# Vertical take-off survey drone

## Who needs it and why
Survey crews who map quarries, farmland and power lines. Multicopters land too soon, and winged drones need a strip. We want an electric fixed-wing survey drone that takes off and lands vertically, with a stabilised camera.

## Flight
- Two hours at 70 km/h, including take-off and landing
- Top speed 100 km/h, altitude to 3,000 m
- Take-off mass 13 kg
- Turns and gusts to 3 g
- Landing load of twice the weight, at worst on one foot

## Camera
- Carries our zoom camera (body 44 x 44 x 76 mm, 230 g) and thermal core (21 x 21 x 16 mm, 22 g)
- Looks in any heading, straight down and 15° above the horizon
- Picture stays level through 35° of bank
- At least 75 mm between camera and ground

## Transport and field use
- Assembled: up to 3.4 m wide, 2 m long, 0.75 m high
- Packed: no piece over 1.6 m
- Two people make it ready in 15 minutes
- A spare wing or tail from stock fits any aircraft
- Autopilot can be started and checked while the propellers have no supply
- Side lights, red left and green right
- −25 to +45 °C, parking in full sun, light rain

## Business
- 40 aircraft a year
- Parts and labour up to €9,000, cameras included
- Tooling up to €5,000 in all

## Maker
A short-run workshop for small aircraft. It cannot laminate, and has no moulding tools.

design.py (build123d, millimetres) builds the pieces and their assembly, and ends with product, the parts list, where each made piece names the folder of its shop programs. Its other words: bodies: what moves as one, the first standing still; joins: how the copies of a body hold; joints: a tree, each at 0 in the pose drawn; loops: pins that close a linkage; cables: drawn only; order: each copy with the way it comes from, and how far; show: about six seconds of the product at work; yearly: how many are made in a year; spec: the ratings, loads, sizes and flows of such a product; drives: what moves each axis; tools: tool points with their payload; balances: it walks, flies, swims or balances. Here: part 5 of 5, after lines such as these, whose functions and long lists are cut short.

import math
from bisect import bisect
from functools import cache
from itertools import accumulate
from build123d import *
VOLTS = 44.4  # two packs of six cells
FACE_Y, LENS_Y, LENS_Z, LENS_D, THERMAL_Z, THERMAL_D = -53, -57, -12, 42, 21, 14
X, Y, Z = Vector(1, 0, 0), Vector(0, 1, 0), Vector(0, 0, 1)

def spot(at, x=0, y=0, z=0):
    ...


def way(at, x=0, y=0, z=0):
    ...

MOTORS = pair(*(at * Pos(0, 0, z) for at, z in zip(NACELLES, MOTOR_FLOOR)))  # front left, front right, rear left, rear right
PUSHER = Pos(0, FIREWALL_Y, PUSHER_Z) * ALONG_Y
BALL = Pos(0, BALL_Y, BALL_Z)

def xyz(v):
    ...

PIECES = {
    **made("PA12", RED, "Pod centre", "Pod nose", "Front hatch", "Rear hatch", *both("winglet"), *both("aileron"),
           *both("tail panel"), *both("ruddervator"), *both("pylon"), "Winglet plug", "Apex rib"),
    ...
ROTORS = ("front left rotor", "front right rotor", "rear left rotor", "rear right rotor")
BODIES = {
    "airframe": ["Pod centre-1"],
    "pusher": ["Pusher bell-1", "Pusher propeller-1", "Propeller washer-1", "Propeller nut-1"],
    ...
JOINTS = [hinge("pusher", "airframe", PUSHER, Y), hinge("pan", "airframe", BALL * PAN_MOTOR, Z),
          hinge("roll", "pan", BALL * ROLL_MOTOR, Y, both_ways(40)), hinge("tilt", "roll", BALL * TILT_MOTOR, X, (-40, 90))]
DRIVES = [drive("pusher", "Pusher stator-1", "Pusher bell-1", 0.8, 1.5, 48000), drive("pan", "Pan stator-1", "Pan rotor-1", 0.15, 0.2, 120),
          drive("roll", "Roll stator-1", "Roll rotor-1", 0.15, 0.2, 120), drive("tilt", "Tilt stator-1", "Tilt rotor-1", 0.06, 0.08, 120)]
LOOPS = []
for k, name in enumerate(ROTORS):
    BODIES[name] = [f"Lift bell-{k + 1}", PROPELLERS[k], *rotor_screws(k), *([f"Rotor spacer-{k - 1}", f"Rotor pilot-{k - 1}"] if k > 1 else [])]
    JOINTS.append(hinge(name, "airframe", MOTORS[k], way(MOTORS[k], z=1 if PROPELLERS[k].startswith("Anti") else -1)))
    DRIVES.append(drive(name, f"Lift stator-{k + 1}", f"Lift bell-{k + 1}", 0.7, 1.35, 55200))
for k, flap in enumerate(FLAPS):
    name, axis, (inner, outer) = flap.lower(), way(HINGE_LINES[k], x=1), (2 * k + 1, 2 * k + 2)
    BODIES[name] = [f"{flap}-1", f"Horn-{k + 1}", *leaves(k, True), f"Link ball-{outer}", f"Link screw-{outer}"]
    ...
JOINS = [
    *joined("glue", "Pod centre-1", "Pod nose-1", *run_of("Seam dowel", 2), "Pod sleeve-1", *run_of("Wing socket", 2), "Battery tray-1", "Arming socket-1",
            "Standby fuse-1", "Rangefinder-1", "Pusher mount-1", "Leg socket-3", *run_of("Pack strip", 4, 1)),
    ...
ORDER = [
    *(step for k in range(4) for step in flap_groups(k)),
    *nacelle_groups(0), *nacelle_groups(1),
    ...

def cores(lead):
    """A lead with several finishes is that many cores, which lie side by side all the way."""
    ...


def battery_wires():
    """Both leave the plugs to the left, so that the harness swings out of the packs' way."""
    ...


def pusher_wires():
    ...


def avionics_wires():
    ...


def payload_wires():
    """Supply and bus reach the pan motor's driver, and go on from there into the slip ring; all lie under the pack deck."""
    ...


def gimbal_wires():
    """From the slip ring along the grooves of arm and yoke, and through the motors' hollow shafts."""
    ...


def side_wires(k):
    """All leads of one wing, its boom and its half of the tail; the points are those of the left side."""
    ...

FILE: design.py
# Supply: two packs in series, 44.4 V, 22 Ah; 68 A in hover, 8 A in cruise, 176 A for seconds with all five controllers at their limits.
#   8 AWG leads and 180 A plugs take it through the arming plug, with its 200 A fuse, to two press-fit M8 terminals of the power board, good for 250 A.
# Stop: the hand controller's switch stops all five propellers, on the ground and in the air. Pulling the arming plug then cuts their supply.
# Standby lead, tapped ahead of the arming plug and fused there with 5 A: the autopilot starts and is checked with the propellers dead, and outlives the main fuse.
#   Its JST VH plug fits no other header.
# Power board, behind its shunt: an XT60 for each controller, with a 50 A fuse of its own. An active clamp holds the bus under 60 V. Five converters, fed by standby lead or bus:
#   5 V 5 A twice, to the autopilot's two inlets, for it, modem and sensors, with the readings of current and voltage;
#   7.4 V 5 A twice, to its servo rails, each for one side's two servos (1.5 A at stall); 12 V 5 A for gimbal, video and lights.
# Lift motors: 17 A from the bus in hover, 36 A at most. Each has a 60 A controller on a belly panel, with a pair of 14 AWG leads from its XT60 and throttle from the autopilot.
#   Its three 14 AWG phases have 40 A contacts of their own in the wing's and the boom's plug, and end in an MT60 plug behind the seal of the mount's neck.
#   They have no brakes, and stop electrically; a controller lets go at 54 V.
# Pusher: a 60 A controller (12 AWG), three phases, throttle from the autopilot. Its limit of 32 A holds the propeller to 7000 rpm until the aircraft gathers speed.
# Servos: driver and position sensor inside; three cores from a servo rail through the wing's plug, and for the tail through those of boom and coupling.
# Gimbal: each motor has its driver and encoder inside, on 12 V and a CAN bus; the controller rides in the ball.
#   The slip ring's twelve ways: three each for plus and minus, two for the bus, three for video and its screen.
# Sensors: satellite receiver, airspeed sensor and rangefinder on the autopilot's bus. The modem has the T antenna, the video transmitter the rod under the wing.
# At the board, pusher, servos and boxes each lead has that unit's own plug or lug and a hand's breadth of slack; they are drawn running straight in
LEADS = [*battery_wires(), *pusher_wires(), *avionics_wires(), *payload_wires(), *gimbal_wires(), *side_wires(0), *side_wires(1)]
CABLES = [core for lead in LEADS for core in cores(lead)]


LIFT_THRUST, PUSHER_THRUST = 60, 65  # newtons at 9200 rpm, which 41 V gives, and at the pusher's limit
FULL_THRUST = [*({"on": f"Lift stator-{k + 1}", "newtons": LIFT_THRUST, "way": xyz(way(at, z=1)), "at": xyz(spot(at))} for k, at in enumerate(MOTORS)),
               {"on": "Pusher stator-1", "newtons": PUSHER_THRUST, "way": xyz(-Y), "at": xyz(spot(PUSHER))}]


def all_rotors(angle):
    return dict.fromkeys(ROTORS, angle)


def steer(aileron, left, right):
    return {"left aileron": aileron, "right aileron": -aileron, "left ruddervator": left, "right ruddervator": right}


product = {
    "name": "VTOL survey drone",
    "yearly": 40,
    "pieces": PIECES,
    "bodies": BODIES,
    "joins": JOINS,
    "joints": JOINTS,
    "loops": LOOPS,
    "drives": DRIVES,
    "tools": [{"on": "Zoom camera-1", "at": xyz(spot(BALL, 0, LENS_Y, LENS_Z)), "payload_kg": 0}],
    "balances": True,
    "cables": CABLES,
    "order": ORDER,
    "show": [
        {"light": True, "seconds": 0.3},
        {"move": all_rotors(900), "seconds": 1.2, "steady": True},
        {"move": {**all_rotors(1440), "pusher": 540, **steer(0, 22, 22), "tilt": 45}, "seconds": 1, "steady": True},
        {"move": {"pusher": 1260, **steer(18, 22, -22), "pan": 60, "roll": 25, "tilt": 80}, "seconds": 1.2, "steady": True},
        {"move": {"pusher": 2160, **steer(-18, -22, 22), "pan": -60, "roll": -25, "tilt": 45}, "seconds": 1.5, "steady": True},
        {"move": {**all_rotors(2160), "pusher": 2520, **steer(0, 0, 0), "pan": 0, "roll": 0, "tilt": 0}, "seconds": 1.2, "steady": True},
    ],
    "spec": {"size": [3040, 1740, 650], "grams": 13000, "volts": VOLTS, "run_hours": 2, "loads": FULL_THRUST},
}
